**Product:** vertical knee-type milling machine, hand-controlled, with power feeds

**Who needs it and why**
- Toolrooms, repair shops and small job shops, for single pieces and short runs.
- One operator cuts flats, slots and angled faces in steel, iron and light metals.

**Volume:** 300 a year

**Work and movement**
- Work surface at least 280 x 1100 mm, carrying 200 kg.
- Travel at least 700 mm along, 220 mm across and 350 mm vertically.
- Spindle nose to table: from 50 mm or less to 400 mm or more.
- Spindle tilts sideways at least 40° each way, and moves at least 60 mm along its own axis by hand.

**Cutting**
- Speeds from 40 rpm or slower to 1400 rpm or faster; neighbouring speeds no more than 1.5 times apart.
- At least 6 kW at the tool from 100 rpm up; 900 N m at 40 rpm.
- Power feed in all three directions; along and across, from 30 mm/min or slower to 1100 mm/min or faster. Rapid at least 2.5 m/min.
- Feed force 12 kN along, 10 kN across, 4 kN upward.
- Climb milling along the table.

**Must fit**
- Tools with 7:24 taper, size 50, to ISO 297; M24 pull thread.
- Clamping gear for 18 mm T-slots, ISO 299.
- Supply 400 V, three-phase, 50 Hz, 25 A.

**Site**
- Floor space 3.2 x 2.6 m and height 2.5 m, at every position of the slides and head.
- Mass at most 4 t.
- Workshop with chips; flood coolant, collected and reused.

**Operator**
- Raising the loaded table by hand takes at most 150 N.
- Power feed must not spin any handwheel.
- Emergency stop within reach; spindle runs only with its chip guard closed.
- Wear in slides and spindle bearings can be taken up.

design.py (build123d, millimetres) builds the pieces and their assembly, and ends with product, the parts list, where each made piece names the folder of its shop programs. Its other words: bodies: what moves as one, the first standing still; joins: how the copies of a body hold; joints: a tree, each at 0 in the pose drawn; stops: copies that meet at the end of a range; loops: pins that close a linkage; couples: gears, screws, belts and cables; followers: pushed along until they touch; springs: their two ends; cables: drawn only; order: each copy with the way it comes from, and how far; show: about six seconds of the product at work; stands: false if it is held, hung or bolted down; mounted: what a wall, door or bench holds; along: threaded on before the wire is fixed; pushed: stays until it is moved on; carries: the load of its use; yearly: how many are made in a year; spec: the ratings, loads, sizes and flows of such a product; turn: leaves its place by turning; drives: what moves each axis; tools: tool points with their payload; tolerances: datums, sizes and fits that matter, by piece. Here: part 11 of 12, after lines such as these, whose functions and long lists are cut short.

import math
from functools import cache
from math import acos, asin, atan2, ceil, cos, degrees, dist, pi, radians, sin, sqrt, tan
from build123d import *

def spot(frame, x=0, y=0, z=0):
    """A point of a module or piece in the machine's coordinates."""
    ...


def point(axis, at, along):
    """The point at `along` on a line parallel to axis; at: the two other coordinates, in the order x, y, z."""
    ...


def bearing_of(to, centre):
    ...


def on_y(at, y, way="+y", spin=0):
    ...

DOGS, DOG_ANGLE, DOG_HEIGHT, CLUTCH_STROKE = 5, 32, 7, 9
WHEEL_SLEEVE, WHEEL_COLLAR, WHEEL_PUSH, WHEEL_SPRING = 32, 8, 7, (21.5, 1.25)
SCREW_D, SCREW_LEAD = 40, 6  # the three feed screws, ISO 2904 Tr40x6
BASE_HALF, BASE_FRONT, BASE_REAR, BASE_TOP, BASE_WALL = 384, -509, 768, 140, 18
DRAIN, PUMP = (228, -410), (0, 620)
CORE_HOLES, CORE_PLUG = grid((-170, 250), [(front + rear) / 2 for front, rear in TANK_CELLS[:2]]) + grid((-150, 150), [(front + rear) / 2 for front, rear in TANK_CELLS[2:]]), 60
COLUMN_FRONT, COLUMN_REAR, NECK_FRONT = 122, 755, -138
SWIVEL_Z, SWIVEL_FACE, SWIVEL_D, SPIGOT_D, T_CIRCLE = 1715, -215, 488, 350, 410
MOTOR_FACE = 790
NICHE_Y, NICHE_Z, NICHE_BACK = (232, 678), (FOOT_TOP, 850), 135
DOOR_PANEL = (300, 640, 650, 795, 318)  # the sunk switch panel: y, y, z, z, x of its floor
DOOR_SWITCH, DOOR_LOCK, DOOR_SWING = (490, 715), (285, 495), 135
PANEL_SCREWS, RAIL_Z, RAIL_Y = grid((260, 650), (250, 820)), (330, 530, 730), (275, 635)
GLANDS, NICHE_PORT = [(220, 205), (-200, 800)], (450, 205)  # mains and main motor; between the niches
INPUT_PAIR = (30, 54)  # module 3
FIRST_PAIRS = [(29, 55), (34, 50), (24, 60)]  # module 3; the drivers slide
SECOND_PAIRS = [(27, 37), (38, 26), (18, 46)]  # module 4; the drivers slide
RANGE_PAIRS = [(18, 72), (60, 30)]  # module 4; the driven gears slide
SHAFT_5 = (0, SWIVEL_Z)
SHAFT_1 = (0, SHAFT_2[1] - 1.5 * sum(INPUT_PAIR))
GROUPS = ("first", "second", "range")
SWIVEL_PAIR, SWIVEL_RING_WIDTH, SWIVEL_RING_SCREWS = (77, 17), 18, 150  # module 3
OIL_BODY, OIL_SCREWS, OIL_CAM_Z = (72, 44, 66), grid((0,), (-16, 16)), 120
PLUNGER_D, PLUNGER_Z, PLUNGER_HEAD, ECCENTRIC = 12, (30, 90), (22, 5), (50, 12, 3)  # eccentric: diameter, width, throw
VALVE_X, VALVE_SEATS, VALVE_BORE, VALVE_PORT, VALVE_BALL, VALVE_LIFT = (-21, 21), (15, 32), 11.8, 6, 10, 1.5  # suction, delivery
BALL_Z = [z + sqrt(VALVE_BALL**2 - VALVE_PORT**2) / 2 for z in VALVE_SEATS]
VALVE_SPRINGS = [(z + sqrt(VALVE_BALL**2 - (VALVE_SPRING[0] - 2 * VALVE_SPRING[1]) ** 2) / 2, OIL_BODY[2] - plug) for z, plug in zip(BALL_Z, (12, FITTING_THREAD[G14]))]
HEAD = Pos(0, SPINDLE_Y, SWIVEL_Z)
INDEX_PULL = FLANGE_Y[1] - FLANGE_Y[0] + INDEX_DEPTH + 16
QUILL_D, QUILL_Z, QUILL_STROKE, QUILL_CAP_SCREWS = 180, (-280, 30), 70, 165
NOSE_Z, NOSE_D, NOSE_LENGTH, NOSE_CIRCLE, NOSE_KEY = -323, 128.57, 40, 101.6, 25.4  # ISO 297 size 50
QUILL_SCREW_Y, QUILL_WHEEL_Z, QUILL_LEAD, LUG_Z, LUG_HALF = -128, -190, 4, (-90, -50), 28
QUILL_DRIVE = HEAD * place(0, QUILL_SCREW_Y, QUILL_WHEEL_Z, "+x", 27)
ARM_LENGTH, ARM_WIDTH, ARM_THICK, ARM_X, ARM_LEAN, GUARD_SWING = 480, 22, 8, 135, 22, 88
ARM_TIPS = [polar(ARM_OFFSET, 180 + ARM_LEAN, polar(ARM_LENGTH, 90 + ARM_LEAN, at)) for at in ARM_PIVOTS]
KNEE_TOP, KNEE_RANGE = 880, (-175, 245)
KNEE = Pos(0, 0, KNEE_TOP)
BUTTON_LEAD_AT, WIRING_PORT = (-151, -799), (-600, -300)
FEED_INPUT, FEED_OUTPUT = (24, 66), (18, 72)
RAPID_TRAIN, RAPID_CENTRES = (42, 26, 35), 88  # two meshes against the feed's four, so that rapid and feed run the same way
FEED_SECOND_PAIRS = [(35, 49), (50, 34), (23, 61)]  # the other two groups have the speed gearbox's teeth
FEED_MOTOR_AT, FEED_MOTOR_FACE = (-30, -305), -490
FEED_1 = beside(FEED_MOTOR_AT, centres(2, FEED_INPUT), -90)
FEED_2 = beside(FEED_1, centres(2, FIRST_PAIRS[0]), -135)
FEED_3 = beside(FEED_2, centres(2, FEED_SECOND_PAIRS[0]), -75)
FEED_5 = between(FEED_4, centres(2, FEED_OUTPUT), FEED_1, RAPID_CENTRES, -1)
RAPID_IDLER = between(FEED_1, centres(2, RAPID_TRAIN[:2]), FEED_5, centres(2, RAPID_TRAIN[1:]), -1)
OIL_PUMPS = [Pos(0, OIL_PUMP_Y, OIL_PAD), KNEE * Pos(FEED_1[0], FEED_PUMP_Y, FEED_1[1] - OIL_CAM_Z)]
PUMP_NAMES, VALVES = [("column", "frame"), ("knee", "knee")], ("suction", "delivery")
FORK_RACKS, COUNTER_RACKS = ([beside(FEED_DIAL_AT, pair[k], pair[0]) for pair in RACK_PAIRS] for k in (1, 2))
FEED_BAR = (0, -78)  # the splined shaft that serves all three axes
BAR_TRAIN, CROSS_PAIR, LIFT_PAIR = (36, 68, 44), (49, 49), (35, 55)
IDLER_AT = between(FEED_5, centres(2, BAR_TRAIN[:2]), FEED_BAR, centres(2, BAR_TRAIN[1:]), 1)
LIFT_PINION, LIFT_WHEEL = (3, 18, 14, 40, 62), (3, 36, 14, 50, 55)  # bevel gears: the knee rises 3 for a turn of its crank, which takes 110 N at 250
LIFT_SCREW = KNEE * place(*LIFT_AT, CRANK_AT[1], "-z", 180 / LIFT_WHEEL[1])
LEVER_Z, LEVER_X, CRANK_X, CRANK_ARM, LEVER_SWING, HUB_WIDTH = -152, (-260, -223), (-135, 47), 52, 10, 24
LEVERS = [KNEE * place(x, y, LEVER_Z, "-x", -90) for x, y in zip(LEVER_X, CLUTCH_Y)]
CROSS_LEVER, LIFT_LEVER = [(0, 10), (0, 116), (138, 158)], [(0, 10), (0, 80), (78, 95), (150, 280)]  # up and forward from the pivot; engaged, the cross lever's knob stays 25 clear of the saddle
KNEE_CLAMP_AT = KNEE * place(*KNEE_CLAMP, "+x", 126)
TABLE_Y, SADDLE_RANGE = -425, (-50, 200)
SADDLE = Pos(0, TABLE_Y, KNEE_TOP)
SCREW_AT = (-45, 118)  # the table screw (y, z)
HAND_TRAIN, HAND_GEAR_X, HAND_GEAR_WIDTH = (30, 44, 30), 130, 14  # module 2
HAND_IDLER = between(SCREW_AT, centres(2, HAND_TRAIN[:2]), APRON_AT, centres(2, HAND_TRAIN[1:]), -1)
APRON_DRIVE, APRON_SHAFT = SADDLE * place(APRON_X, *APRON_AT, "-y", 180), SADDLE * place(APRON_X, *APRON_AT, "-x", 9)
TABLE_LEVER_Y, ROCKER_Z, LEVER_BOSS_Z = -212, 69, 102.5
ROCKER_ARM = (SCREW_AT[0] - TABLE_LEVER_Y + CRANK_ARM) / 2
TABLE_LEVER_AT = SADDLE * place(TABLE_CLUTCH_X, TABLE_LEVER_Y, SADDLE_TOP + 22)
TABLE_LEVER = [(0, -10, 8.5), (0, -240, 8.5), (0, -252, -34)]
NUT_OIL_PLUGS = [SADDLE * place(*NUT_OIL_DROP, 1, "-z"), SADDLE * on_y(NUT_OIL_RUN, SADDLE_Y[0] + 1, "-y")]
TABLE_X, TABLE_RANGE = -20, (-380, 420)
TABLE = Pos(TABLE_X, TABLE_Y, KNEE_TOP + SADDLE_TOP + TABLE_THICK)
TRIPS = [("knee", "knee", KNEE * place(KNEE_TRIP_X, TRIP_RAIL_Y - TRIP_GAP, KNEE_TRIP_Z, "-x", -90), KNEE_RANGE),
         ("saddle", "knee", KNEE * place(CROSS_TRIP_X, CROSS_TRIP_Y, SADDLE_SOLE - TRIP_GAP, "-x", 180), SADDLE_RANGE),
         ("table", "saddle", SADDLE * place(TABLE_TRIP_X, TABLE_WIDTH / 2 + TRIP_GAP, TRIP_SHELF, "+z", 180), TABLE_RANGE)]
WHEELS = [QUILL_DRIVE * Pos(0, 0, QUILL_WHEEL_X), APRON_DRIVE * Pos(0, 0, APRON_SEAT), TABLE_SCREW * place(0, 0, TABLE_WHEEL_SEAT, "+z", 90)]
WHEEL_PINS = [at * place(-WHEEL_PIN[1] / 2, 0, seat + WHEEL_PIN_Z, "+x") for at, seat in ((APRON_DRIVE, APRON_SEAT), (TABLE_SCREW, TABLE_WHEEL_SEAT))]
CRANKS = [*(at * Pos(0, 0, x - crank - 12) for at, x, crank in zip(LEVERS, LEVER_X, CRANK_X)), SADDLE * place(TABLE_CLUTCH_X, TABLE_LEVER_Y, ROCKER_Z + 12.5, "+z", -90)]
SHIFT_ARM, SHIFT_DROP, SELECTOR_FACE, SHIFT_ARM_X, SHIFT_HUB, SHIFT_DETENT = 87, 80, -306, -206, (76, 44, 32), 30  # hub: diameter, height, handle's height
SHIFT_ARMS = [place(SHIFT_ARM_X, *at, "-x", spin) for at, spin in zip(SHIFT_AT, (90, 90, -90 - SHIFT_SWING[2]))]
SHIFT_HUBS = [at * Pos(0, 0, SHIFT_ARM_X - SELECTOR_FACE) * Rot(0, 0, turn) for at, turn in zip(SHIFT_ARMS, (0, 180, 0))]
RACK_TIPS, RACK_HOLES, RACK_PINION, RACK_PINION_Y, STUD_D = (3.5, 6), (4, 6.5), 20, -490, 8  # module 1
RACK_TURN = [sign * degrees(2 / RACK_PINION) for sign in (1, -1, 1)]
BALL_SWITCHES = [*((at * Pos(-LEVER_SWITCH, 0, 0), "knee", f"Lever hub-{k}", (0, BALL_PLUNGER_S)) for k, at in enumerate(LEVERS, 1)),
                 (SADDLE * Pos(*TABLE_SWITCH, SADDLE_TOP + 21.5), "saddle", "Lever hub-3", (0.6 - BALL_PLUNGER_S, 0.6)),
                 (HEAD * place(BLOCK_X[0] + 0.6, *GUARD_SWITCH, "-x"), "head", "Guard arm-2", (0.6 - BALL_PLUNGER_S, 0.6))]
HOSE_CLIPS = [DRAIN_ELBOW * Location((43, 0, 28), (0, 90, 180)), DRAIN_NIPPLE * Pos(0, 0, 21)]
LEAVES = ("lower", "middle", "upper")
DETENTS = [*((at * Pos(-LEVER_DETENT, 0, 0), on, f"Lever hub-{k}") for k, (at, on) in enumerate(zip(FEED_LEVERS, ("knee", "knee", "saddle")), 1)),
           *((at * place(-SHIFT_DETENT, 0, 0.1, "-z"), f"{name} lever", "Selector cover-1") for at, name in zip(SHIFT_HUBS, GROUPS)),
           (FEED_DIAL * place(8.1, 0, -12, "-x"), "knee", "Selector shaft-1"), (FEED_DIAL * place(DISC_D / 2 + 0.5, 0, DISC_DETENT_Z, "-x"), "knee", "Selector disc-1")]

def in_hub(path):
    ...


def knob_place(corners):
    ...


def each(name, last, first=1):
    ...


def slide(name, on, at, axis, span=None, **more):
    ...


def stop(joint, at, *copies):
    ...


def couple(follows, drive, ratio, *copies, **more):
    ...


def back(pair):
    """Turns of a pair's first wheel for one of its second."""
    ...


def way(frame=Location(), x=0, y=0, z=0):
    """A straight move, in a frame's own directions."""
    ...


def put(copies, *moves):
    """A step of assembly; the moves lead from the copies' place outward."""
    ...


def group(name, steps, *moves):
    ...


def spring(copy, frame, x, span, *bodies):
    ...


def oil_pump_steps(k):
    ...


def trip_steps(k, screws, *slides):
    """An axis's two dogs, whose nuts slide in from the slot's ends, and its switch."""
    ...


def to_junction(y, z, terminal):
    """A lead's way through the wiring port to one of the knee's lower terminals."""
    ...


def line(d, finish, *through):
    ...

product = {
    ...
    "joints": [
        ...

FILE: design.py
        *[slide(f"{name} counter rack", "knee", spot(KNEE * on_y(at, RACK_PINION_Y)), "+y") for name, at in zip(GROUPS, COUNTER_RACKS)],
        *[slide(f"{name} plunger", on, spot(at, z=OIL_BODY[2]), "+z", (-ECCENTRIC[2] - 0.5, ECCENTRIC[2] + 0.5)) for (name, on), at in zip(PUMP_NAMES, OIL_PUMPS)],
        *[slide(f"{name} {valve} valve", on, spot(at, x, 0, z), "+z", (0, VALVE_LIFT), holds_by="load") for (name, on), at in zip(PUMP_NAMES, OIL_PUMPS) for valve, x, z in zip(VALVES, VALVE_X, BALL_Z)],
    ],
    "stops": [
        stop("quill", 0, "Quill nut-1", "Head-1"), stop("quill", -QUILL_STROKE, "Quill nut-1", "Head-1"),
        stop("guard arm", 0, "Guard arm-1", "Dowel 8x30-1"), stop("guard arm", GUARD_SWING, "Guard arm-1", "Dowel 8x30-2"),
        stop("knee", KNEE_RANGE[0], "Knee-1", "Lifting nut-1"), stop("knee", KNEE_RANGE[1], "Dowel 10x55-5", "Lifting nut-1"),
        stop("saddle", SADDLE_RANGE[0], "Cross bracket-1", "Knee-1"), stop("saddle", SADDLE_RANGE[1], "Cross bracket-1", "Knee-1"),
        stop("table", TABLE_RANGE[0], "Table stop-2", "Saddle-1"), stop("table", TABLE_RANGE[1], "Table stop-1", "Saddle-1"),
    ],
    "loops": [
        {"between": ["guard", "upper guard arm"], "at": spot(HEAD, ARM_X, *ARM_TIPS[1]), "axis": [1, 0, 0]},
        {"between": ["rocker", "table lever"], "type": "slot", "at": spot(CRANKS[2], CRANK_ARM, 0, -5), "axis": [0, 0, 1], "along": [0, 1, 0]},
        *[{"between": [f"{name} fork", f"{name} lever"], "type": "slot", "at": spot(at, SHIFT_ARM, 0, -5), "axis": [1, 0, 0], "along": [0, 0, 1]} for name, at in zip(GROUPS, SHIFT_ARMS)],
    ],
    "followers": [
        *[{"joint": f"detent {k}", "between": [f"Detent ball-{k}", seat], "toward": -1} for k, (_, _, seat) in enumerate(DETENTS, 1)],
        *[{"joint": f"ball switch {k}", "between": [f"Switch ball-{k}", cam], "toward": -1} for k, (_, _, cam, _) in enumerate(BALL_SWITCHES, 1)],
        *[{"joint": f"{axis} limit", "between": [f"Limit plunger-{k}", *each("Trip dog", 2 * k, 2 * k - 1)], "toward": -1} for k, (axis, *_) in enumerate(TRIPS, 1)],
        *[{"joint": f"{name} leaf", "between": [f"{name.title()} chip leaf-1", "Cross bracket-1"], "pushed": True} for name in LEAVES],
        *[{"joint": f"{name} plunger", "between": [f"Oil plunger-{k}", f"{name.title()} eccentric-1"], "toward": 1} for k, (name, _) in enumerate(PUMP_NAMES, 1)],
    ],
    "springs": [
        *[spring(f"Wheel spring-{k}", WHEELS[k], 0, (-WHEEL_COLLAR, WHEEL_COLLAR), *bodies) for k, bodies in ((1, ("apron wheel shaft", "apron wheel")), (2, ("table screw", "table wheel")))],
        *[spring(f"Plunger spring-{k}", at, 0, (OIL_BODY[2], PLUNGER_Z[1]), on, f"{name} plunger") for k, ((name, on), at) in enumerate(zip(PUMP_NAMES, OIL_PUMPS), 1)],
        *[spring(f"{valve.title()} spring-{k}", at, x, span, f"{name} {valve} valve", on)
          for k, ((name, on), at) in enumerate(zip(PUMP_NAMES, OIL_PUMPS), 1) for valve, x, span in zip(VALVES, VALVE_X, VALVE_SPRINGS)],
    ],
    "couples": [
        couple("swivel pinion", "head", SWIVEL_PAIR[0] / SWIVEL_PAIR[1], "Swivel pinion-1", "Swivel ring gear-1", planet=True),
        couple("quill screw", "quill", -360 / QUILL_LEAD, "Quill screw-1", "Quill nut-1"),
        couple("quill wheel", "quill screw", 1, "Small mitre gear-2", "Small mitre gear-1"),
        couple("drive sleeve", "spindle", 1, "Drive sleeve-1", "Spindle-1"),
        couple("head shaft", "drive sleeve", -1, "Head gear-1", "Drive sleeve-1"),
        couple("shaft 5", "head shaft", -1, "Output bevel-1", "Head bevel-1"),
        couple("range cluster", "range fork", 1, "Range hub-1", "Range fork-1"),
        couple("shaft 4", "shaft 5", back(RANGE_PAIRS[0]), "Fourth shaft-1", "Range wheel 72-1"),
        couple("shaft 3", "shaft 4", back(SECOND_PAIRS[1]), "Speed gear 38-1", "Speed wheel 26-1"),
        couple("second cluster", "second fork", 1, "Cluster hub-2", "Speed fork-2"),
        couple("shaft 2", "shaft 3", back(FIRST_PAIRS[1]), "Speed gear 34-1", "Speed wheel 50-1"),
        couple("first cluster", "first fork", 1, "Cluster hub-1", "Speed fork-1"),
        couple("shaft 1", "shaft 2", back(INPUT_PAIR), "Input pinion-1", "Input wheel-1"),
        couple("table clutch", "rocker", radians(ROCKER_ARM), "Table clutch-1", "Crank pin-7"),
        couple("cross screw", "saddle", -360 / SCREW_LEAD, "Cross screw-1", "Feed nut-1"),
        *[couple("table screw", "table", 360 / SCREW_LEAD, "Table screw-1", nut) for nut in ("Feed nut-2", "Backlash nut-1")],
        couple("hand gear", "table screw", 1, "Screw hand gear-1", "Table screw-1"),
        couple("hand idler", "hand gear", 1 / back(HAND_TRAIN[:2]), "Hand idler-1", "Screw hand gear-1"),
        couple("apron shaft", "hand idler", 1 / back(HAND_TRAIN[1:]), "Apron gear-1", "Hand idler-1"),
        couple("apron wheel shaft", "apron shaft", -1, "Small mitre gear-3", "Small mitre gear-4"),
        couple("table mitre", "table screw", 1, "Table clutch-1", "Table screw-1"),
        couple("upright shaft", "table mitre", -1, "Feed mitre gear-2", "Table mitre gear-1"),
        couple("sliding mitre", "upright shaft", -1, "Sliding mitre gear-1", "Feed mitre gear-1"),
        couple("feed bar", "sliding mitre", 1, "Feed bar-1", "Sliding mitre gear-1"),
        couple("cross clutch", "cross lever", CLUTCH_STROKE / LEVER_SWING, "Axis clutch-1", "Crank pin-1"),
        couple("lifting clutch", "lifting lever", CLUTCH_STROKE / LEVER_SWING, "Axis clutch-2", "Crank pin-2"),
        couple("lifting screw", "knee", 360 / SCREW_LEAD, "Lifting screw-1", "Lifting nut-1"),
        couple("crank shaft", "lifting screw", -LIFT_WHEEL[1] / LIFT_PINION[1], "Lifting bevel pinion-1", "Lifting bevel wheel-1"),
        couple("cross gear", "feed bar", 1 / back(CROSS_PAIR), "Cross clutch gear-1", "Cross feed pinion-1"),
        couple("lifting gear", "feed bar", 1 / back(LIFT_PAIR), "Lifting clutch gear-1", "Lifting pinion-1"),
        couple("feed idler", "feed bar", back(BAR_TRAIN[1:]), "Feed idler-1", "Feed bar wheel-1"),
        couple("feed shaft 5", "feed idler", back(BAR_TRAIN[:2]), "Feed delivery gear-1", "Feed idler-1"),
        couple("feed shaft 4", "feed shaft 5", back(FEED_OUTPUT), "Feed pinion 18-1", "Feed output wheel-1"),
        couple("range feed cluster", "range feed fork", 1, "Feed range hub-1", "Range feed fork-1"),
        couple("feed shaft 3", "feed shaft 4", back(RANGE_PAIRS[0]), "Feed pinion 18-2", "Feed range wheel 72-1"),
        couple("feed shaft 2", "feed shaft 3", back(FEED_SECOND_PAIRS[1]), "Feed gear 50-1", "Feed wheel 34-1"),
        couple("second feed cluster", "second feed fork", 1, "Feed cluster hub-2", "Second feed fork-1"),
        couple("feed shaft 1", "feed shaft 2", back(FIRST_PAIRS[1]), "Feed gear 34-1", "Feed wheel 50-1"),
        couple("first feed cluster", "first feed fork", 1, "Feed cluster hub-1", "First feed fork-1"),
        couple("rapid idler", "feed shaft 1", 1 / back(RAPID_TRAIN[:2]), "Rapid idler-1", "Rapid pinion-1"),
        couple("rapid wheel", "rapid idler", 1 / back(RAPID_TRAIN[1:]), "Rapid wheel-1", "Rapid idler-1"),
        couple("feed motor", "feed shaft 1", back(FEED_INPUT), "Feed motor pinion-1", "Feed input wheel-1"),
        *[couple(f"{name} rack pinion", f"{name} feed fork", turn, f"Rack pinion-{k}", f"Fork rack-{k}") for k, (name, turn) in enumerate(zip(GROUPS, RACK_TURN), 1)],
        *[couple(f"{name} counter rack", f"{name} rack pinion", -1 / turn, f"Counter rack-{k}", f"Rack pinion-{k}") for k, (name, turn) in enumerate(zip(GROUPS, RACK_TURN), 1)],
    ],
    "order": [
        put(["Base-1"]),
        put(each("Core plug", len(CORE_HOLES)), way(z=-20)),
        put(["Drain cap-1"], way(z=60)),
        put(["Drain elbow-1"], way(z=40)),
        *group("coolant pump", [put(["Coolant pump-1"]), put(["Pump elbow-1"], way(y=30))], way(z=200)),
        put(each("Cap screw M6x20", 4), way(z=30)),
        put(["Column-1"], way(z=400)),
        *[put([copy], way(z=70)) for copy in each("Column bolt", 6)],
        # speed gearbox: gears come down through the lid's opening, shafts go in from the front
        *group("column oil pump", oil_pump_steps(1), way(z=950)),
        put(each("Oil pump screw", 2), way(z=950)),
        put(["Column eccentric-1"], way(z=900)),
        put(each("Circlip 34", 12, 11), way(z=900)),
        put(["Input seal-1"], way(y=-60), way(z=900)),
        put(["Bearing 6305 outer ring-2", "Bearing 6305 inner ring-2"], way(y=-40), way(z=900)),
        put(["Circlip 34-2"], way(z=900)),
        put(["Input pinion-1"], way(z=900)),
        put(["Circlip 34-1"], way(z=900)),
        put(["Input shaft-1"], way(y=-750)),
        put(["Bearing 6305 outer ring-1", "Bearing 6305 inner ring-1"], way(y=-100)),
        put(["Bearing 6305 outer ring-4", "Bearing 6305 inner ring-4"], way(y=-40), way(z=800)),
        put(["Circlip 34-4"], way(z=800)),
        put(["Input wheel-1"], way(z=800)),
        put(["Circlip 34-3"], way(z=800)),
        *group("first cluster", [
            put(["Speed gear 24-1"]),
            put(["Cluster key-1"], way(z=20)),
            put(["Speed gear 34-1"], way(y=-100)),
            put(["Speed gear 29-1"], way(y=-100)),
            put(["Cluster hub-1"], way(y=-50)),
            put(["Circlip 48-1"], way(y=-20)),
        ], way(z=800)),
        put(["Second shaft-1"], way(y=-650)),
        put(["Bearing 6305 outer ring-3", "Bearing 6305 inner ring-3"], way(y=-100)),
        put(["Bearing 6305 outer ring-6", "Bearing 6305 inner ring-6"], way(y=-40), way(z=700)),
        put(["Speed wheel 55-1", "Speed wheel 50-1"], way(z=700)),
        put(each("Circlip 34", 10, 5), way(z=700)),
        *group("second cluster", [
            put(["Speed gear 18-1"]),
            put(["Cluster key-2"], way(z=20)),
            put(["Speed gear 38-1"], way(y=100)),
            put(["Speed gear 27-1"], way(y=100)),
            put(["Cluster hub-2"], way(y=50)),
            put(["Circlip 48-2"], way(y=20)),
        ], way(z=700)),
        put(["Bearing 6305 outer ring-7", "Bearing 6305 inner ring-7"], way(y=40), way(z=500)),
        put(["Speed wheel 37-1", "Speed wheel 26-1", "Speed wheel 46-1", "Range gear 60-1"], way(z=600)),
        put([*each("Circlip 52", 6), "Circlip 95-2"], way(z=500)),
        put(["Circlip 95-1"], way(y=-15), way(z=500)),
        put(["Fourth shaft-1"], way(y=800)),
        put(["Bearing 6211 outer ring-1", "Bearing 6211 inner ring-1"], way(y=300)),
        put(["Speed wheel 60-1"], way(x=450)),
        put(["Third shaft-1"], way(y=-600)),
        put(["Bearing 6305 outer ring-5", "Bearing 6305 inner ring-5"], way(y=-100)),
        put(["Speed fork-1"], way(x=-60), way(z=10), way(x=-340)),
        put(["Speed fork rod-1"], way(y=700)),
        put(each("Dowel 6x40", 2), way(z=40)),
        put(["Speed fork-2"], way(x=-38), way(y=60), way(x=-400)),
        put(["Speed fork rod-2"], way(y=700)),
        put(each("Dowel 6x40", 4, 3), way(z=40)),
        put(["Rear shaft plug-1"], way(y=300)),
        put(["Rear shaft plug-2"], way(y=60)),
        put(each("Shaft plug", 3), way(y=-60)),
        put(["Shaft plug-4"], way(y=-45), way(z=180), way(y=-250)),
        put(["Bearing 6208 outer ring-1", "Bearing 6208 inner ring-1"], way(y=-40), way(z=300)),
        *group("range cluster", [
            put(["Range hub-1"]),
            put(["Range wheel 72-1"], way(y=100)),
            put(["Range wheel 30-1"], way(y=100)),
            put(["Range circlip-1"], way(y=20)),
            put(["Range fork-1"], way(x=-100)),
        ], way(z=20), way(x=28), way(z=400)),
        put(["Range fork rod-1"], way(y=700)),
        put(each("Dowel 6x40", 6, 5), way(z=40), way(x=10), way(z=250)),
        put(["Output shaft-1"], way(y=-850)),
        put(["Bearing 6311 outer ring-1", "Bearing 6311 inner ring-1"], way(y=-150)),
        put(["Swivel ring gear-1"], way(y=-150)),
        put(each("Cap screw M10x25", 30, 25), way(y=-150)),
        put(["Output bevel-1"], way(y=-150)),
        put(["Bevel washer-1"], way(y=-80)),
        put(["Cap screw M12x40-1"], way(y=-100)),
        *group("oil rail", [put(["Oil rail-1"]), put(["Head oil jet-1"], way(y=-20)), put(["Set screw M10x10-2"], way(y=20))], way(y=-800)),
        put(["Set screw M10x10-3"], way(z=60)),
        put(["Oil rail fitting-1"], way(x=10), way(z=100)),
        put(["Coupling key-1"], way(z=15), way(y=200)),
        put(["Coupling gearbox hub-1"], way(y=200)),
        put(["Coupling spider-1"], way(y=200)),
        *group("main motor", [
            put(["Main motor housing-1", "Main motor cowl-1", "Main motor shaft-1"]),
            put(["Coupling motor hub-1"], way(y=-80)),
        ], way(y=200)),
        *[put([copy], way(y=36), way(Rot(0, 45 - 90 * k, 0), z=40)) for k, copy in enumerate(each("Motor screw", 4))],
        put(["Cover gasket-2"], way(x=-40)),
        *group("speed selector", [
            put(["Selector cover-1"]),
            *[step for k in (1, 2, 3) for step in group(f"shift shaft {k}", [put([f"Shift shaft-{k}"]), put([f"Shift seal-{k}"], way(x=90))], way(x=-170))],
            put(each("Shift arm", 3), way(x=30)),
            put(each("Crank pin", 6, 4), way(x=30)),
            put(each("Shift hub", 3), way(x=-70)),
            put(["Dowel 5x30-7", "Dowel 6x50-3"], way(SHIFT_ARMS[0], y=52)),
            put(["Detent body-4", "Detent ball-4"], way(x=-60)),
            put(["Dowel 5x30-8", "Dowel 6x50-4"], way(SHIFT_ARMS[1], y=52)),
            put(["Detent body-5", "Detent ball-5"], way(x=-60)),
            put(["Dowel 5x30-9", "Dowel 6x50-5"], way(SHIFT_ARMS[2], y=52)),
            put(["Detent body-6", "Detent ball-6"], way(x=-60)),
        ], way(x=-120)),
        put(each("Cap screw M10x25", 16, 9), way(x=-40)),
        *[put([copy], way(SHIFT_HUBS[k], x=40)) for k, copy in enumerate(each("Lever handle", 4, 2))],
        # the knee comes with its shafts, its lifting screw and the pedestal
        *group("knee", [
            put(["Knee-1"]),
            put(each("Ball oiler", 3, 2), way(y=-20)),
            put(each("Ball oiler", 12, 11), way(z=20)),
            put(["Ball oiler-13"], way(x=20)),
            put(["Drain plug-2"], way(z=-30)),
            put(["Bearing 51206 housing washer-1", "Bearing 51206 shaft washer-1", "Bearing 51206 balls-1"], way(z=-400)),
            put(["Screw bush-1"], way(z=200)),
            *group("lifting screw", [
                put(["Lifting screw-1"]),
                put(["Lifting nut-1"], way(z=-400)),
                put(["Dowel 10x55-5"], way(LIFT_SCREW, x=60)),
                put(["Pedestal-1"], way(z=-400)),
                put(each("Cap screw M6x20", 22, 19), way(z=30)),
                put(["Grease nipple-2"], way(x=30)),
            ], way(z=-450)),
            put(["Screw bush-2", "Bush 25-2", "Feed bar bush-1"], way(y=-800)),
            put(["Bush 25-1"], way(y=-200)),
            put(["Knee clamp rod-1"], way(y=170)),
            put(["Knee clamp screw-1"], way(x=60)),
            put(["Lever handle-1"], way(KNEE_CLAMP_AT, x=40)),
            put(["Lifting bevel wheel-1"], way(z=200)),
            put(["Circlip 25-11"], way(z=200)),
            *group("cross bracket", [
                put(["Cross bracket-1"]),
                put(["Feed nut-1"], way(y=-120)),
                put(["Dowel 12x45-3"], way(z=100)),
                put(["Sliding mitre gear-1"], way(y=-160)),
                put(["Circlip 48-3"], way(y=20), way(z=-80)),
                put(["Feed mitre gear-1"], way(y=-100)),
                put(["Upright shaft-1"], way(z=100)),
                put(["Circlip 25-13"], way(z=-20)),
            ], way(z=250)),
            put(["Bearing 51206 housing washer-2", "Bearing 51206 shaft washer-2", "Bearing 51206 balls-2"], way(y=30), way(z=200)),
            put(["Cross screw-1"], way(y=1100)),
            put(["Bearing 51206 housing washer-3", "Bearing 51206 shaft washer-3", "Bearing 51206 balls-3"], way(y=-420)),
            put(["Screw lock nut-1"], way(y=-420)),
            put(["Feed bar wheel-1"], way(z=-170), way(x=-400)),
            put(each("Circlip 25", 6, 5), way(z=-170), way(x=-400)),
            put(["Feed idler-1"], way(Rot(0, bearing_of(IDLER_AT, FEED_BAR), 0), z=8), way(z=-100), way(x=-400)),
            put(["Idler stud-1"], way(y=150)),
            put(["Circlip 20-24"], way(z=-100), way(x=-400)),
            put(["Feed bar-1"], way(y=-800)),
            put(["Circlip 25-4"], way(y=-200)),
            put(["Cross feed pinion-1"], way(y=-200)),
            put(each("Circlip 25", 3, 2), way(y=-200)),
            *group("cross gear", [put(["Cross clutch gear-1"]), put(["Bush 25-3"], way(y=-50))], way(y=-400)),
            put(["Lifting pinion-1"], way(y=-200)),
            put(["Circlip 25-1"], way(y=-200)),
            put(["Circlip 25-8"], way(y=-400)),
            put(["Axis clutch-1"], way(y=-400)),
            put(["Circlip 25-7"], way(y=-400)),
            put(["Knee gib-1"], way(y=100)),
        ], way(z=60), way(y=-900)),
        *[put([copy], way(z=140), way(Rot(0, 0, 45 + 90 * k), x=60), way(x=500 * (1, -1, -1, 1)[k])) for k, copy in enumerate(each("Pedestal screw", 4))],
        put(["Knee keeper-1"], way(x=-100)),
        put(["Knee keeper-2"], way(x=100)),
        put(each("Keeper screw", 3, 2), way(y=40.1), way(z=-230), way(x=-150)),
        put(each("Keeper screw", 5, 4), way(y=40.1), way(z=240), way(x=-150)),
        put(["Keeper screw-1", "Keeper screw-6"], way(y=40.1), way(x=-150)),
        put(each("Keeper screw", 12, 7), way(y=40.1), way(x=150)),
        *[put([copy], way(y=-12.2), way(x=200)) for copy in each("Conduit elbow", 2)],
        put(each("Knee wiper", 2), way(z=20)),
        put(each("Plate screw", 20, 17), way(z=20)),
        put(["Gib screw-1"], way(z=-40)),
        put(["Gib screw-2"], way(z=40)),
        put(["Lifting bevel pinion-1"], way(z=200)),
        put(["Crank shaft-1"], way(y=-650)),
        put(["Circlip 25-12"], way(y=10), way(z=200)),
        *group("lifting gear", [put(["Lifting clutch gear-1"]), put(["Bush 25-4"], way(y=-50)), put(["Bush 25-5"], way(y=50))], way(y=-400)),
        put(["Circlip 25-10"], way(y=-400)),
        put(["Axis clutch-2"], way(y=-400)),
        put(["Circlip 25-9"], way(y=-400)),
        *group("cross crank", [
            put(["Clutch crank-1"]),
            put(["Crank pin-1"], way(x=30)),
        ], way(z=45), way(y=-350)),
        put(["Cross lever shaft-1"], way(x=-400)),
        put(["Dowel 5x30-4"], way(y=-28), way(z=30), way(y=-100)),
        *group("lifting crank", [
            put(["Clutch crank-2"]),
            put(["Crank pin-2"], way(x=30)),
        ], way(z=45), way(y=-350)),
        put(["Lifting lever shaft-1"], way(x=-400)),
        put(["Dowel 5x30-5"], way(y=-28), way(z=30), way(y=-100)),
        put(["Feed box gasket-1"], way(x=-40)),
        # the feed gearbox is built and run on the bench
        *group("feed box", [
            put(["Feed box-1"]),
            put([f"Feed bearing circlip-{k}" for k in (2, 4, 6, 8)] + ["Clutch bearing circlip-2"], way(y=80)),
            put([*each("Cup plug 35", 2), *each("Screw plug", 5, 3)], way(y=80)),
            *group("brushes", [put(["Brush bracket-1"]), put(each("Clutch brush", 2), way(x=-40))], way(z=-1), way(x=300)),
            put([*each("Cap screw M6x20", 24, 23), "Lead gland-1", "Oil filler-2"], way(z=60)),
            put([f"Bearing {number} {ring} ring-{k}" for number, most in ((6202, 8), (6204, 2)) for k in range(2, most + 1, 2) for ring in ("outer", "inner")], way(y=-20), way(x=400)),
            *group("knee oil pump", oil_pump_steps(2), way(z=1), way(x=200)),
            put(each("Oil pump screw", 4, 3), way(z=300)),
            put(["Oil elbow-3"], way(y=-12), way(x=200)),
            put(["Knee eccentric-1"], way(z=1), way(x=200)),
            put(each("Circlip 20", 22, 21), way(x=200)),
            *group("magnetic clutches", [
                put(["Magnetic clutch-1", "Clutch armature-1"]),
                put(["Magnetic clutch-2", "Clutch armature-2"], way(y=60)),
                put(["Rapid wheel-1"], way(y=-40)),
                *group("overload clutch", [
                    put(["Overload hub-1"]),
                    put(["Overload hub bush-1"], way(y=-40)),
                    put(["Overload hub bush-2"], way(y=40)),
                    put(["Feed output wheel-1"], way(y=80)),
                    put(["Key 6x20-2"], way(z=20)),
                    put(["Ball cage-1"], way(y=70)),
                    put(each("Steel ball", 10, 5), way(y=70)),
                    put(each("Overload spring", 6), way(y=70)),
                    put(["Spring plate-1"], way(y=30)),
                    put(["Overload nut-1"], way(y=30)),
                ], way(y=40)),
                put(["Loose wheel bush-1"], way(y=-40)),
            ], way(x=300)),
            put(["Circlip 20-26"], way(x=300)),
            put(["Feed delivery gear-1"], way(y=8), way(x=300)),
            put(["Clutch shaft-1"], way(y=-450)),
            put(["Bearing 6204 outer ring-1", "Bearing 6204 inner ring-1"], way(y=-30)),
            put(["Clutch bearing circlip-1"], way(y=-30)),
            *group("rapid idler", [put(["Rapid idler-1"]), put(["Needle bearing-1"], way(y=20))], way(Rot(0, bearing_of(RAPID_IDLER, FEED_5), 0), z=12), way(x=-300)),
            put(["Rapid idler stud-1"], way(y=-100)),
            put(["Circlip 20-27"], way(y=10), way(x=-300)),
            *group("range feed cluster", [
                put(["Feed range hub-1"]),
                put(["Key 5x20-2"], way(z=20)),
                put(["Feed range wheel 72-1"], way(y=60)),
                put(["Feed range wheel 30-1"], way(y=60)),
                put(["Feed cluster circlip-3"], way(y=20)),
            ], way(x=-300)),
            put(["Feed pinion 18-1"], way(x=-300)),
            put(each("Circlip 20", 20, 19), way(x=-300)),
            put(["Feed wheel 49-1", "Feed wheel 34-1", "Feed wheel 61-1", "Feed pinion 18-2", "Feed wheel 60-2"], way(z=-8), way(x=-300)),
            put(each("Circlip 20", 18, 9), way(x=-300)),
            put(["Feed wheel 55-1", "Feed wheel 50-1", "Feed wheel 60-1"], way(x=300)),
            put(each("Circlip 20", 8, 3), way(x=300)),
            *group("second feed cluster", [
                put(["Feed cluster hub-2"]),
                put(["Feed cluster key-2"], way(z=20)),
                put(["Feed gear 35-1"], way(y=60)),
                put(["Feed gear 50-1"], way(y=60)),
                put(["Feed gear 23-1"], way(y=60)),
                put(["Feed cluster circlip-2"], way(y=20)),
            ], way(Rot(0, bearing_of(FEED_2, FEED_3), 0), z=8), way(x=300)),

            *group("first feed cluster", [
                put(["Feed cluster hub-1"]),
                put(["Feed cluster key-1"], way(z=20)),
                put(["Feed gear 29-1"], way(y=60)),
                put(["Feed gear 34-1"], way(y=60)),
                put(["Feed gear 24-1"], way(y=60)),
                put(["Feed cluster circlip-1"], way(y=20)),
            ], way(Rot(0, bearing_of(FEED_1, FEED_2), 0), z=300)),
            put(["Rapid pinion-1"], way(Rot(0, bearing_of(FEED_1, RAPID_IDLER), 0), z=12), way(x=300)),
            put(each("Circlip 20", 2), way(x=300)),
            put(["Feed input shaft-1", "Second feed shaft-1", "Third feed shaft-1", "Fourth feed shaft-1"], way(y=-400)),
            put(["Bearing 6202 outer ring-5", "Bearing 6202 inner ring-5", "Bearing 6202 outer ring-7", "Bearing 6202 inner ring-7"], way(y=-100)),
            put(["Bearing 6202 outer ring-3", "Bearing 6202 inner ring-3"], way(y=-22), way(x=300)),
            put(["Bearing 6202 outer ring-1", "Bearing 6202 inner ring-1"], way(y=-42), way(x=300)),
            put(["Feed bearing circlip-5", "Feed bearing circlip-7"], way(y=-100)),
            put(["Feed bearing circlip-3"], way(y=-42)),
            put(["Feed bearing circlip-1"], way(y=-42)),
            put(["Key 5x20-1"], way(z=5), way(y=-30)),
            put(["Feed input wheel-1"], way(y=-60)),
            put(["Circlip 20-23"], way(y=10), way(x=100)),
            put(["First feed fork-1", "Range feed fork-1"], way(x=-300)),
            put(["Second feed fork-1"], way(x=-24), way(z=-11), way(x=-300)),
            put(["Selector block-1"], way(y=-30)),
            *[put([copy], way(y=-28), way(z=100 * (k % 2) - 50)) for k, copy in enumerate(each("Cap screw M8x25", 16, 13))],
            put([*each("Fork rack", 3), *each("Counter rack", 3)], way(y=-450)),
            put(each("Set screw M6x6", 8, 6), way(x=-60)),
            put(["Rack pinion-1"], way(z=-150)),
            put(["Pinion stud-1"], way(z=-150)),
            put(each("Rack pinion", 3, 2), way(x=-60)),
            put(each("Pinion stud", 3, 2), way(x=-60)),
            *group("selector disc", [
                put(["Selector shaft-1"]),
                put(["Selector disc-1"], way(y=-200)),
                put(["Dowel 5x30-10"], way(z=100)),
            ], way(y=-150)),
            *group("selector bell", [put(["Selector bell-1"]), put(["Dial seal-1"], way(y=-40))], way(y=-250)),
            *[put([copy], way(y=25), way(Rot(0, 45 - 90 * k, 0), z=25)) for k, copy in enumerate(each("Button screw M5x20", 7, 4))],
            put([*each("Detent body", 8, 7), *each("Detent ball", 8, 7)], way(z=100)),
            put(["Dowel 5x30-12"], way(y=-20)),
            put(["Feed dial-1"], way(y=-80)),
            put(["Dowel 5x30-11"], way(z=100)),
            put(["Feed cover gasket-1"], way(x=-20)),
            put(["Feed box cover-1"], way(x=-20)),
            put(each("Cap screw M8x20", 10, 7), way(x=-30)),
        ], way(x=-5, z=-3), way(x=-350)),
        put(each("Dowel 8x30", 10, 9), way(x=-300)),
        put(["Cap screw M10x40-4", "Cap screw M10x40-7"], way(x=-45), way(z=-200)),
        put(["Cap screw M10x40-3", *each("Cap screw M10x40", 6, 5), "Cap screw M10x40-8"], way(x=-300)),
        *group("feed motor", [
            put(["Feed motor housing-1", "Feed motor cowl-1", "Feed motor shaft-1"]),
            put(["Feed motor pinion-1"], way(y=60)),
            put(["Set screw M6x6-3"], way(z=-20)),
        ], way(y=-65), way(z=-10), way(y=-400)),
        *[put([copy], way(y=-33), way(Rot(0, 45 - 90 * k, 0), z=12), way(y=-400)) for k, copy in enumerate(each("Motor screw", 8, 5))],
        *group("face cover", [
            put(["Knee face cover-1"]),
            put([*each("Face bush", 2), "Feed bar bush-2"], way(y=40)),
            put(["Rapid button-1"], way(y=-80)),
            put(["Panel nut-7"], way(y=60)),
        ], way(y=-250)),
        put(each("Cap screw M10x25", 38, 33), way(y=-50)),
        put(each("Knee dial", 2), way(y=-200)),
        put(each("Dial screw", 2), way(z=-60)),
        put(each("Crank dog", 2), way(y=-150)),
        put(each("Dowel 6x50", 2), way(z=70)),
        put([*each("Lever stop pin", 2), *each("Detent body", 2), *each("Detent ball", 2)], way(x=-30)),
        put([*each("Ball switch", 2), *each("Switch ball", 2)], way(x=-40)),
        put(each("Lever hub", 2), way(x=-80)),
        put(each("Dowel 5x30", 2), way(y=-50)),
        # saddle and table
        *[put([f"{name.title()} chip leaf-1"], way(z=150)) for name in LEAVES],
        *group("saddle", [
            put(["Saddle-1"]),
            put([*each("Ball oiler", 6, 4), *each("Ball oiler", 10, 8)], way(y=20)),
            *[put([copy], way(at, z=20)) for copy, at in zip(each("Set screw M6x6", 5, 4), NUT_OIL_PLUGS)],
            put(["Ball oiler-7"], way(x=-20)),
            put(each("Apron bush", 2), way(x=-25), way(y=110), way(z=150)),
            {"group": "rocker", "steps": [put(["Clutch rocker-1"]), put(["Crank pin-7"], way(z=30))]},
            {**put(["@rocker"], way(z=100)), "turn": {"at": spot(SADDLE, 0, -240, ROCKER_Z + 400), "axis": [1, 0, 0], "angle": 45}},  # swung in between the dovetail's flanks
            *group("table crank", [put(["Clutch crank-3"]), put(["Crank pin-3"], way(z=-30))], way(y=-24), way(x=24), way(y=225), way(z=150)),
            put(["Rocker pivot-1"], way(z=-100)),
            put(["Table lever shaft-1"], way(z=120)),
            put(["Dowel 5x30-6"], way(x=30), way(y=19), way(x=-8), way(y=130), way(z=150)),
            put(["Apron gear-1"], way(z=-8), way(y=110), way(z=150)),
            put(["Small mitre gear-4"], way(z=-6), way(y=110), way(z=150)),
            put(["Apron shaft-1"], way(x=420)),
            put(["Gear pin-5", "Gear pin-4"], way(APRON_SHAFT, x=90), way(z=150)),
        ], way(z=250)),
        put(each("Cap screw M12x40", 9, 6), way(z=150)),
        put(each("Dowel 10x55", 7, 6), way(z=160)),
        put(["Saddle keeper-1"], way(x=-100)),
        put(["Saddle keeper-2"], way(x=100)),
        put(each("Keeper screw", 17, 13), way(z=-41), way(x=-400)),
        put(each("Keeper screw", 22, 18), way(z=-41), way(x=400)),
        put(["Saddle gib-1"], way(y=-520)),
        put(["Gib screw-3", "Saddle wiper-1"], way(y=-40)),
        put(["Gib screw-4", "Saddle wiper-2"], way(y=40)),
        put(each("Plate screw", 24, 21), way(y=-20)),
        put(each("Plate screw", 28, 25), way(y=20)),
        put(["Saddle clamp rod-1"], way(x=-320)),
        put(["Hand idler-1"], way(y=8, z=-2), way(y=80, z=80), way(z=100)),
        *group("nut housing", [
            put(["Nut housing-1"]),
            put(["Table mitre gear-1"], way(x=45), way(z=100)),
            put(["Table mitre circlip-1"], way(x=-20), way(z=100)),
            put(["Table clutch-1"], way(x=-30)),
            put(["Feed nut-2"], way(x=-66), way(z=100)),
            put(["Dowel 12x45-4"], way(z=-60)),
            put(["Feed mitre gear-2"], way(x=13), way(z=100)),
        ], way(z=150)),
        put(each("Cap screw M12x40", 14, 10), way(z=100)),
        put(each("Dowel 8x30", 8, 7), way(z=140)),
        put(["Hand idler stud-1"], way(x=70), way(y=30), way(z=100)),
        put(["Backlash nut-1"], way(x=10), way(z=100)),
        put(each("Cap screw M6x20", 28, 25), way(x=70), way(z=100)),
        put(["Screw hand gear-1"], way(Rot(-bearing_of(SCREW_AT, HAND_IDLER), 0, 0), z=100)),
        put(["Circlip 25-14"], way(z=100)),
        *group("apron wheel", [
            put(["Apron wheel shaft-1"]),
            put(["Small mitre gear-3"], way(y=40)),
            put(["Gear pin-3"], way(z=40)),
            put(["Apron wheel bush-1"], way(y=-300)),
            put(["Table dial-1"], way(y=-150)),
            put(["Dial screw-4"], way(z=60)),
            put(["Dowel 6x40-7"], way(WHEEL_PINS[0], z=80)),
            put(["Wheel spring-1"], way(y=-80)),
            *group("apron handwheel", [put(["Apron handwheel-1"]), put(["Wheel sleeve-1"], way(y=40))], way(y=-80)),
            put(["Wheel washer-2"], way(y=-30)),
            put(["Lock nut M12-3"], way(y=-30)),
            put(["Wheel handle-2"], way(y=-30)),
        ], way(y=-200)),
        put(["Lever stop pin-3", "Detent body-3", "Detent ball-3"], way(z=30)),
        put(["Ball switch-3", "Switch ball-3"], way(z=40)),
        put(["Lever hub-3"], way(z=40)),
        put(["Dowel 5x30-3"], way(y=-50)),
        put(["Table lever-1"], way(y=-30)),
        put(["Lever knob-3"], way(TABLE_LEVER_AT * knob_place(TABLE_LEVER), z=30)),
        *group("stop button", [
            put(["Button plate-1"]),
            put(["Emergency stop-1", *each("Push button", 6, 5), "Feed direction switch-1"], way(y=-60)),
            put(["Panel nut-8", *each("Panel nut", 12, 10)], way(y=60)),
        ], way(y=-60)),
        put(["Oiling plate-1", "Saddle oiler-1"], way(y=-20)),
        put(each("Plate screw", 14, 9), way(y=-20)),
        put(["Saddle conduit fitting-1", "Drain nipple-1"], way(z=-20)),
        *group("table", [put(["Table-1"]), put(["Cup plug 35-3"], way(x=20)), put(["Cup plug 35-4"], way(x=-20))], way(x=1300)),
        put(each("Table strainer", 2), way(z=60)),
        put(["Table gib-1"], way(x=1050)),
        put(["Gib screw-5"], way(x=-40)),
        put(["Gib screw-6"], way(x=40)),
        put(["Clamp pad-2"], way(y=60)),
        put(["Clamp lever-3"], way(y=60)),
        put(each("Table stop", 2), way(z=-40)),
        put(each("Cap screw M12x40", 16, 15), way(z=-40)),
        put(["Trip bracket-1"], way(y=20)),
        put(each("Cap screw M6x20", 30, 29), way(y=90)),
        *trip_steps(3, each("Cap screw M8x20", 6, 5), way(x=-100), way(x=650)),
        put(["Table screw-1"], way(x=-1900)),
        *group("left bracket", [
            put(["Left bracket-1"]),
            put(["Screw bush-3"], way(x=-80)),
        ], way(x=-400)),
        *group("right bracket", [
            put(["Right bracket-1"]),
            put(["Screw bush-4"], way(x=80)),
        ], way(x=150)),
        put([*each("Cap screw M8x25", 6), *each("Dowel 8x30", 4, 3)], way(x=40)),
        put([*each("Cap screw M8x25", 12, 7), *each("Dowel 8x30", 6, 5)], way(x=-40)),
        put(["Bearing 51206 housing washer-4", "Bearing 51206 shaft washer-4", "Bearing 51206 balls-4"], way(x=-150)),
        put(["Bearing 51206 housing washer-5", "Bearing 51206 shaft washer-5", "Bearing 51206 balls-5"], way(x=100)),
        put(["Screw lock nut-2"], way(x=-150)),
        put(["Screw lock nut-3"], way(x=100)),
        put(["Screw end cap-1"], way(x=80)),
        put(each("Button screw M5x20", 3), way(x=30)),
        put(["Table dial-2"], way(x=-120)),
        put(["Dial screw-5"], way(y=-60)),
        put(["Dowel 6x40-8"], way(WHEEL_PINS[1], z=80)),
        put(["Wheel spring-2"], way(x=-80)),
        *group("table handwheel", [put(["Table handwheel-1"]), put(["Wheel sleeve-2"], way(x=40))], way(x=-80)),
        put(["Wheel washer-3"], way(x=-30)),
        put(["Lock nut M12-4"], way(x=-30)),
        put(["Wheel handle-3"], way(x=-30)),
        put(["Table rule-1"], way(y=-10), way(z=60)),
        put(each("Plate screw", 32, 29), way(y=-15)),
        put(["Cross lever-1", "Lifting lever-1"], way(y=-30)),
        put(["Lever knob-1"], way(LEVERS[0] * knob_place(in_hub(CROSS_LEVER)), z=30)),
        put(["Lever knob-2"], way(LEVERS[1] * knob_place(in_hub(LIFT_LEVER)), z=30)),
        put(["Junction rail-1"], way(x=30)),
        put(each("Plate screw", 34, 33), way(x=30)),
        put(["Terminal row-3"], way(x=30)),
        put(["Wiring cover-1"], way(x=60)),
        put(each("Wiring cover screw", 4), way(x=80)),
        put(["Oil glass-2", "Conduit elbow-3"], way(x=30)),
        # feed trips
        put(["Lead gland-2"], way(z=-20)),
        put(["Lead gland-3"], way(y=20)),
        *trip_steps(1, each("Cap screw M8x20", 2), way(z=80), way(z=-80)),
        *trip_steps(2, each("Cap screw M8x20", 4, 3), way(y=450), way(y=180)),
        put(["Clamp lever-2"], way(x=-170)),
        # the head is built on the bench
        *[{**put([f"Swivel bolt-{k}"], way(y=230), way(x=-40), way(z=300)), "turn": {"at": list(point("y", SHAFT_5, SWIVEL_FACE)), "axis": [0, 1, 0], "angle": angle}}
          for k, angle in ((2, 135), (1, 45), (3, -135), (4, -45))],
        *group("head", [
            put(["Head-1"]),
            *group("bevel carrier", [
                put(["Bevel carrier-1"]),
                put(["Bearing 33206 outer ring-2", "Bearing 33206 inner ring-2"], way(z=-40), way(y=-100)),
                put(["Head fitting ring-2"], way(z=-2), way(y=-150)),
                put(["Head gear-1"], way(z=-2), way(y=-150)),
                put(["Head bevel-1"], way(y=-150)),
                put(["Head shaft-1"], way(z=-280)),
                put(["Head fitting ring-1"], way(z=-50)),
                put(["Bearing 33206 outer ring-1", "Bearing 33206 inner ring-1"], way(z=-40)),
                put(["Carrier circlip-1"], way(z=-30)),
                put(["Carrier circlip-2"], way(z=30)),
            ], way(y=150)),
            put(each("Dowel 12x45", 2), way(y=60)),
            put(each("Cap screw M12x40", 5, 2), way(y=60)),
            *group("drive sleeve", [
                put(["Sleeve housing-1"]),
                put(["Bearing 32014 outer ring-1", "Bearing 32014 inner ring-1"], way(z=-50)),
                put(["Drive sleeve-1"], way(z=-150)),
                put(["Bearing 32014 outer ring-2", "Bearing 32014 inner ring-2"], way(z=80)),
                put(["Sleeve nut-1"], way(z=60)),
                put(["Grease nipple-1"], way(x=-20)),
            ], way(z=230)),
            *group("quill", [
                put(["Quill-1"]),
                *group("spindle", [
                    put(["Spindle-1"]),
                    put(["Front fitting ring-1"], way(z=600)),
                    put(["Bearing NN3020 outer ring-1", "Bearing NN3020 inner ring-1"], way(z=600)),
                    put(["Roller bearing spacer-1"], way(z=600)),
                    put(["Roller bearing nut-1"], way(z=600)),
                    put(each("Drive key", 2), way(z=-30)),
                    put(each("Cap screw M10x25", 32, 31), way(z=-50)),
                ], way(z=-600)),
                put(["Bearing 7016 outer ring-1", "Bearing 7016 inner ring-1"], way(z=400)),
                put(["Inner fitting ring-1", "Outer fitting ring-1"], way(z=400)),
                put(["Bearing 7016 outer ring-2", "Bearing 7016 inner ring-2"], way(z=400)),
                put(["Thrust nut-1"], way(z=400)),
                put(["Quill ring nut-1"], way(z=400)),
                put(["Quill seal-1"], way(z=400)),
                put(["Quill cap-1"], way(z=-80)),
                put(each("Cap screw M6x20", 18, 13), way(z=-40)),
            ], way(z=-600)),
            put(["Drawbar-1"], way(z=600)),
            put(["Head cap-1"], way(z=60)),
            put(each("Head cap screw", 4), way(z=50)),
            put(["Quill nut-1"], way(y=-120)),
            put(each("Quill nut screw", 2), way(y=-120)),
            *group("quill screw", [
                put(["Quill screw-1"]),
                put(["Small mitre gear-1"], way(z=-100)),
                put(["Gear pin-1"], way(x=40)),
                put(["Quill screw bush-1"], way(z=-100)),
                put(["Lock nut M12-1"], way(z=-30)),
            ], way(z=-280)),
            *group("quill wheel", [
                put(["Quill wheel shaft-1"]),
                put(["Small mitre gear-2"], way(x=-40)),
                put(["Gear pin-2"], way(QUILL_DRIVE, x=40)),
                put(["Quill wheel bush-1"], way(x=200)),
                put(["Quill dial-1"], way(x=100)),
                put(["Dial screw-3"], way(QUILL_DRIVE, x=-40)),
                put(["Key 6x20-1"], way(QUILL_DRIVE, x=20)),
                put(["Quill handwheel-1"], way(x=80)),
                put(["Wheel washer-1"], way(x=30)),
                put(["Lock nut M12-2"], way(x=30)),
                put(["Wheel handle-1"], way(x=30)),
            ], way(x=150)),
            put(each("Head plug", 2), way(x=30)),
            put(["Quill scale-1", "Data plate-1"], way(y=-20)),
            put(each("Plate screw", 8), way(y=-20)),
            put(["Quill pointer-1"], way(y=-40)),
            put(["Swivel pinion-1"], way(y=150)),
            put(["Circlip 20-25"], way(y=-50)),
            put(["Ball oiler-1"], way(y=-20)),
            put(["Coolant nipple-1"], way(z=30)),
            put(["Coolant valve body-1", "Coolant valve plug-1"], way(x=-30)),
            put(["Coolant nozzle-1"], way(z=-30), way(x=-60)),
            put(["Clamp pad-1"], way(x=-60)),
            put(["Clamp lever-1"], way(x=-60)),
        ], way(y=-300)),
        put(each("Swivel washer", 4), way(y=-40)),
        put(each("Swivel nut", 4), way(y=-40)),
        put(["Index pin-1"], way(y=-INDEX_PULL)),
        *group("guard", [
            put(["Guard bar-1"]),
            put(["Guard lug-1"], way(y=20)),
            *group("shield", [
                put(["Guard-1"]),
                put(["Guard window-1"], way(y=20)),
                put(["Guard grip-1"], way(y=-20)),
                put(each("Plate screw", 16, 15), way(y=20)),
            ], way(y=-200)),
            put(each("Guard knob", 2), way(y=-30)),
            put(each("Arm tip bolt", 2), way(x=50)),
            put(each("Guard arm", 2), way(x=-40)),
            *group("guard block", [put(["Guard block-1"]), put(["Ball switch-4", "Switch ball-4"], way(x=40))], way(x=30)),
            put(each("Dowel 8x30", 2), way(x=-40)),
            put(each("Arm pivot bolt", 2), way(x=70)),
            put(each("Arm disc spring", 4), way(x=-30)),
            put(each("Arm nut", 4), way(x=-30)),
        ], way(y=-35), way(z=600)),
        put(each("Cap screw M10x40", 2), way(y=-50)),
        # covers, switchgear and doors
        put(["Lid gasket-1"], way(z=50)),
        put(["Column lid-1"], way(z=50)),
        put(each("Cap screw M10x25", 24, 17), way(z=40)),
        put(["Oil filler-1", "Set screw M10x10-1"], way(z=30)),
        *[put([copy], way(at, z=30)) for copy, at in zip(each("Hose clip", 2), HOSE_CLIPS)],
        put(["Oil glass-1", "Drain plug-1"], way(x=-30)),
        put(each("Cable gland", 2), way(y=30)),
        put(["Cover gasket-1"], way(x=40)),
        put(["Side cover-1"], way(x=40)),
        put(each("Cap screw M10x25", 8), way(x=40)),
        *group("pump hatch", [put(["Pump hatch-1"]), put(["Hatch grommet-1"], way(y=20))], way(y=30)),
        put(each("Cap screw M6x12", 18, 15), way(y=30)),
        *group("right switchgear", [
            put(["Switchgear panel-1"]),
            put(each("Mounting rail", 3), way(x=30)),
            put(each("Rail screw", 6), way(x=30)),
            put([*each("Motor breaker", 3), "Control breaker-1", "Control supply-1", "Safety relay-1", "Terminal row-1"], way(x=30)),
        ], way(x=300)),
        put(each("Cap screw M6x12", 10, 7), way(x=300)),
        put(["Earth terminal-1"], way(x=300)),
        put(["Cap screw M6x12-1"], way(x=300)),
        put(each("Hinge block", 2), way(x=30)),
        put(each("Cap screw M6x20", 8, 5), way(x=30)),
        put(each("Dowel 10x55", 2), way(z=50)),
        *group("right door", [
            put(["Right door-1"]),
            put(["Door seal-1", "Earth terminal-3"], way(x=-30)),
            put(["Cap screw M6x12-3"], way(x=-30)),
            put(["Door lock-1", "Door lock cam-1"], way(x=100)),
            put(["Panel nut-1"], way(x=-100)),
            put(["Lock tongue-1"], way(x=-30)),
            put(["Cap screw M6x12-5"], way(x=-30)),
            put(["Main switch-1"], way(x=-30)),
            put(["Main switch knob-1"], way(x=40)),
        ], way(z=35), way(x=300)),
        *group("left switchgear", [
            put(["Switchgear panel-2"]),
            put(each("Mounting rail", 6, 4), way(x=-30)),
            put(each("Rail screw", 12, 7), way(x=-30)),
            put([*each("Contactor", 3), *each("Contactor", 6, 4), "Brake module-1", "Relay module-1", "Terminal row-2"], way(x=-30)),
        ], way(x=-300)),
        put(each("Cap screw M6x12", 14, 11), way(x=-300)),
        put(["Earth terminal-2"], way(x=-300)),
        put(["Cap screw M6x12-2"], way(x=-300)),
        put(each("Hinge block", 4, 3), way(x=-30)),
        put(each("Cap screw M6x20", 12, 9), way(x=-30)),
        put(each("Dowel 10x55", 4, 3), way(z=50)),
        *group("left door", [
            put(["Left door-1"]),
            put(["Door seal-2", "Earth terminal-4"], way(x=30)),
            put(["Cap screw M6x12-4"], way(x=30)),
            put(["Door lock-2", "Door lock cam-2"], way(x=-100)),
            put(["Panel nut-2"], way(x=100)),
            put(["Lock tongue-2"], way(x=30)),
            put(["Cap screw M6x12-6"], way(x=30)),
            put([*each("Push button", 4), "Emergency stop-2"], way(x=-60)),
            put([*each("Panel nut", 6, 3), "Panel nut-9"], way(x=60)),
        ], way(z=35), way(x=-300)),
    ],
    # One feed motor serves the three slides through their dog clutches; as drawn the table's is closed. Speeds are the rapid traverse's.
    "drives": [
        {"joint": "spindle", "by": ["Main motor housing-1", "Main motor shaft-1"], "rated": 320, "peak": 640, "speed": 1200},  # in the step drawn, 200 rpm
        {"joint": "table", "by": ["Feed motor housing-1", "Feed motor shaft-1"], "rated": 15000, "peak": 19000, "speed": 50},
        {"joint": "saddle", "by": ["Feed motor housing-1", "Feed motor shaft-1"], "rated": 12000, "peak": 19000, "speed": 50, "with": "table"},
        {"joint": "knee", "by": ["Feed motor housing-1", "Feed motor shaft-1"], "rated": 25000, "peak": 45000, "speed": 16, "with": "table"},
    ],
    "tools": [{"on": "Table-1", "at": spot(TABLE), "payload_kg": 250}, {"on": "Spindle-1", "at": spot(HEAD, z=NOSE_Z), "payload_kg": 15}],
    # these are lined up on their shafts and screwed down, and only then are their dowel holes reamed, through both pieces
    "tolerances": {"together": [["Head", "Bevel carrier"], ["Knee", "Feed box"], ["Saddle", "Cross bracket"], ["Saddle", "Nut housing"], ["Table", "Left bracket"], ["Table", "Right bracket"]]},
    "stands": False, "mounted": ["Base-1"],
    "carries": [{"on": ["Table-1"], "newtons": 2500}],
    # Supply 3 x 400 V, 50 Hz, 25 A with earth: rear gland, terminals, main switch, three motor breakers and the control breaker, all in the right niche
    # Control 24 V DC, 5 A, from the rail supply. Either emergency stop drops the safety relay, and with it every contactor.
    # Main motor 7.5 kW, 15 A: forward, reverse and brake contactors with the DC brake module in the left niche; 4 x 4 mm2 through the upper gland.
    # Feed motor 2.2 kW, 5 A: two reversing contactors, closed only after the spindle's; 4 x 1.5 mm2 in the knee's conduit.
    # Coolant pump 90 W, 0.3 A: a contactor of its own; 4 x 1 mm2 inside the column.
    # Feed and rapid clutches, 24 V, 20 W each: changed over by the rapid button; 4 x 1 mm2 in the knee's conduit.
    # On the saddle: emergency stop, spindle stop and start, and the feed's direction switch (right, in, up / off / left, out, down), which chooses between the
    # feed motor's two contactors; 10 x 0.25 mm2 in the saddle's conduit. On the left door, by a loom over its hinge: a second emergency stop, inch (for
    # shifting gears), stop, the spindle's direction, and coolant.
    # Feed levers: each presses a ball switch, 24 V, as its clutch engages; that works an interface relay, 9 mA, which calls the chosen feed contactor. Limit switches,
    # one for each axis, drop it when a dog presses them. 2 x 0.5 mm2 each: those of knee and cross feed to the knee's wiring box, those of the table to the saddle's conduit.
    # Guard switch, 24 V: shut only with the guard down, it lets the spindle contactors close through the fourth relay; 2 x 0.5 mm2 along the coolant hose to the left niche.
    "cables": [
        line(16, "black rubber", ("frame", (GLANDS[0][0], COLUMN_REAR + 300, 8), (0, -1, 0)), ("frame", point("y", GLANDS[0], COLUMN_REAR + 30), (0, -1, 0)),
             ("frame", point("y", GLANDS[0], COLUMN_REAR - 40), (0, -1, 0)), ("frame", (NICHE_BACK + 25, 530, RAIL_Z[0] - 30), (0, 0, 1))),  # mains
        line(12, "black rubber", ("frame", (NICHE_BACK + 25, 530, RAIL_Z[0] + 30), (0, 0, 1)), ("frame", (275, 650, 450), (0, 0, 1)),
             ("right door", (DOOR_PANEL[4] - 40, DOOR_SWITCH[0], DOOR_SWITCH[1] - 30), (0, 0, 1))),  # to the main switch
        line(12, "black rubber", ("right door", (DOOR_PANEL[4] - 40, DOOR_SWITCH[0] + 30, DOOR_SWITCH[1]), (0, 1, 0)), ("frame", (255, 650, 780), (-0.3, 0, 1)), ("frame", (175, 470, 825), (0, -1, 0)),
             ("frame", (NICHE_BACK + 35, 381, RAIL_Z[2] + 42), (0, 0, -1))),  # to the breakers
        line(24, "grey plastic", ("frame", (NICHE_BACK + 35, 325, RAIL_Z[2] - 42), (0, 0, -1)), ("frame", (NICHE_BACK + 55, 325, 330), (0, 0, -1)), ("frame", (NICHE_BACK, *NICHE_PORT), (-1, 0, 0)),
             ("frame", (-NICHE_BACK, *NICHE_PORT), (-1, 0, 0)), ("frame", (-NICHE_BACK - 55, 325, 330), (0, 0, 1)), ("frame", (-NICHE_BACK - 35, 325, RAIL_Z[2] - 42), (0, 0, 1))),  # loom to the contactors
        line(15, "black rubber", ("frame", (-NICHE_BACK - 40, 375, RAIL_Z[2] + 42), (0, 0.5, 1)), ("frame", point("y", GLANDS[1], COLUMN_REAR - 60), (0, 1, 0)),
             ("frame", point("y", GLANDS[1], COLUMN_REAR + 30), (0, 1, 0)), ("frame", (-160, MOTOR_FACE + 140, SHAFT_1[1] - 62), (0, 0, 1))),  # main motor
        line(8, "black rubber", ("frame", (NICHE_BACK + 25, 470, RAIL_Z[0] - 30), (0, 0, -1)), ("frame", (NICHE_BACK - 8, NICHE_PORT[0] + 18, NICHE_PORT[1]), (-1, 0, 0)),
             ("frame", (PUMP[0] + 68, PUMP[1] - 32, BASE_TOP + 104), (0, 1, 0))),  # coolant pump
        line(11, "black rubber", ("knee", spot(KNEE, 100, -570, FEED_MOTOR_AT[1] - 47), (0, 0, -1)), ("knee", spot(KNEE, 100, -530, -460), (0, 0, -1)), ("knee", spot(KNEE, 110, -590, -545), (0, -1, 0)),
             ("knee", spot(KNEE, 140, -650, -440), (0, 0, 1)), ("knee", spot(KNEE, 140, -610, -335), (0.5, 0.2, 1)), *to_junction(WIRING_PORT[0] + 2, -312, 32)),  # feed motor
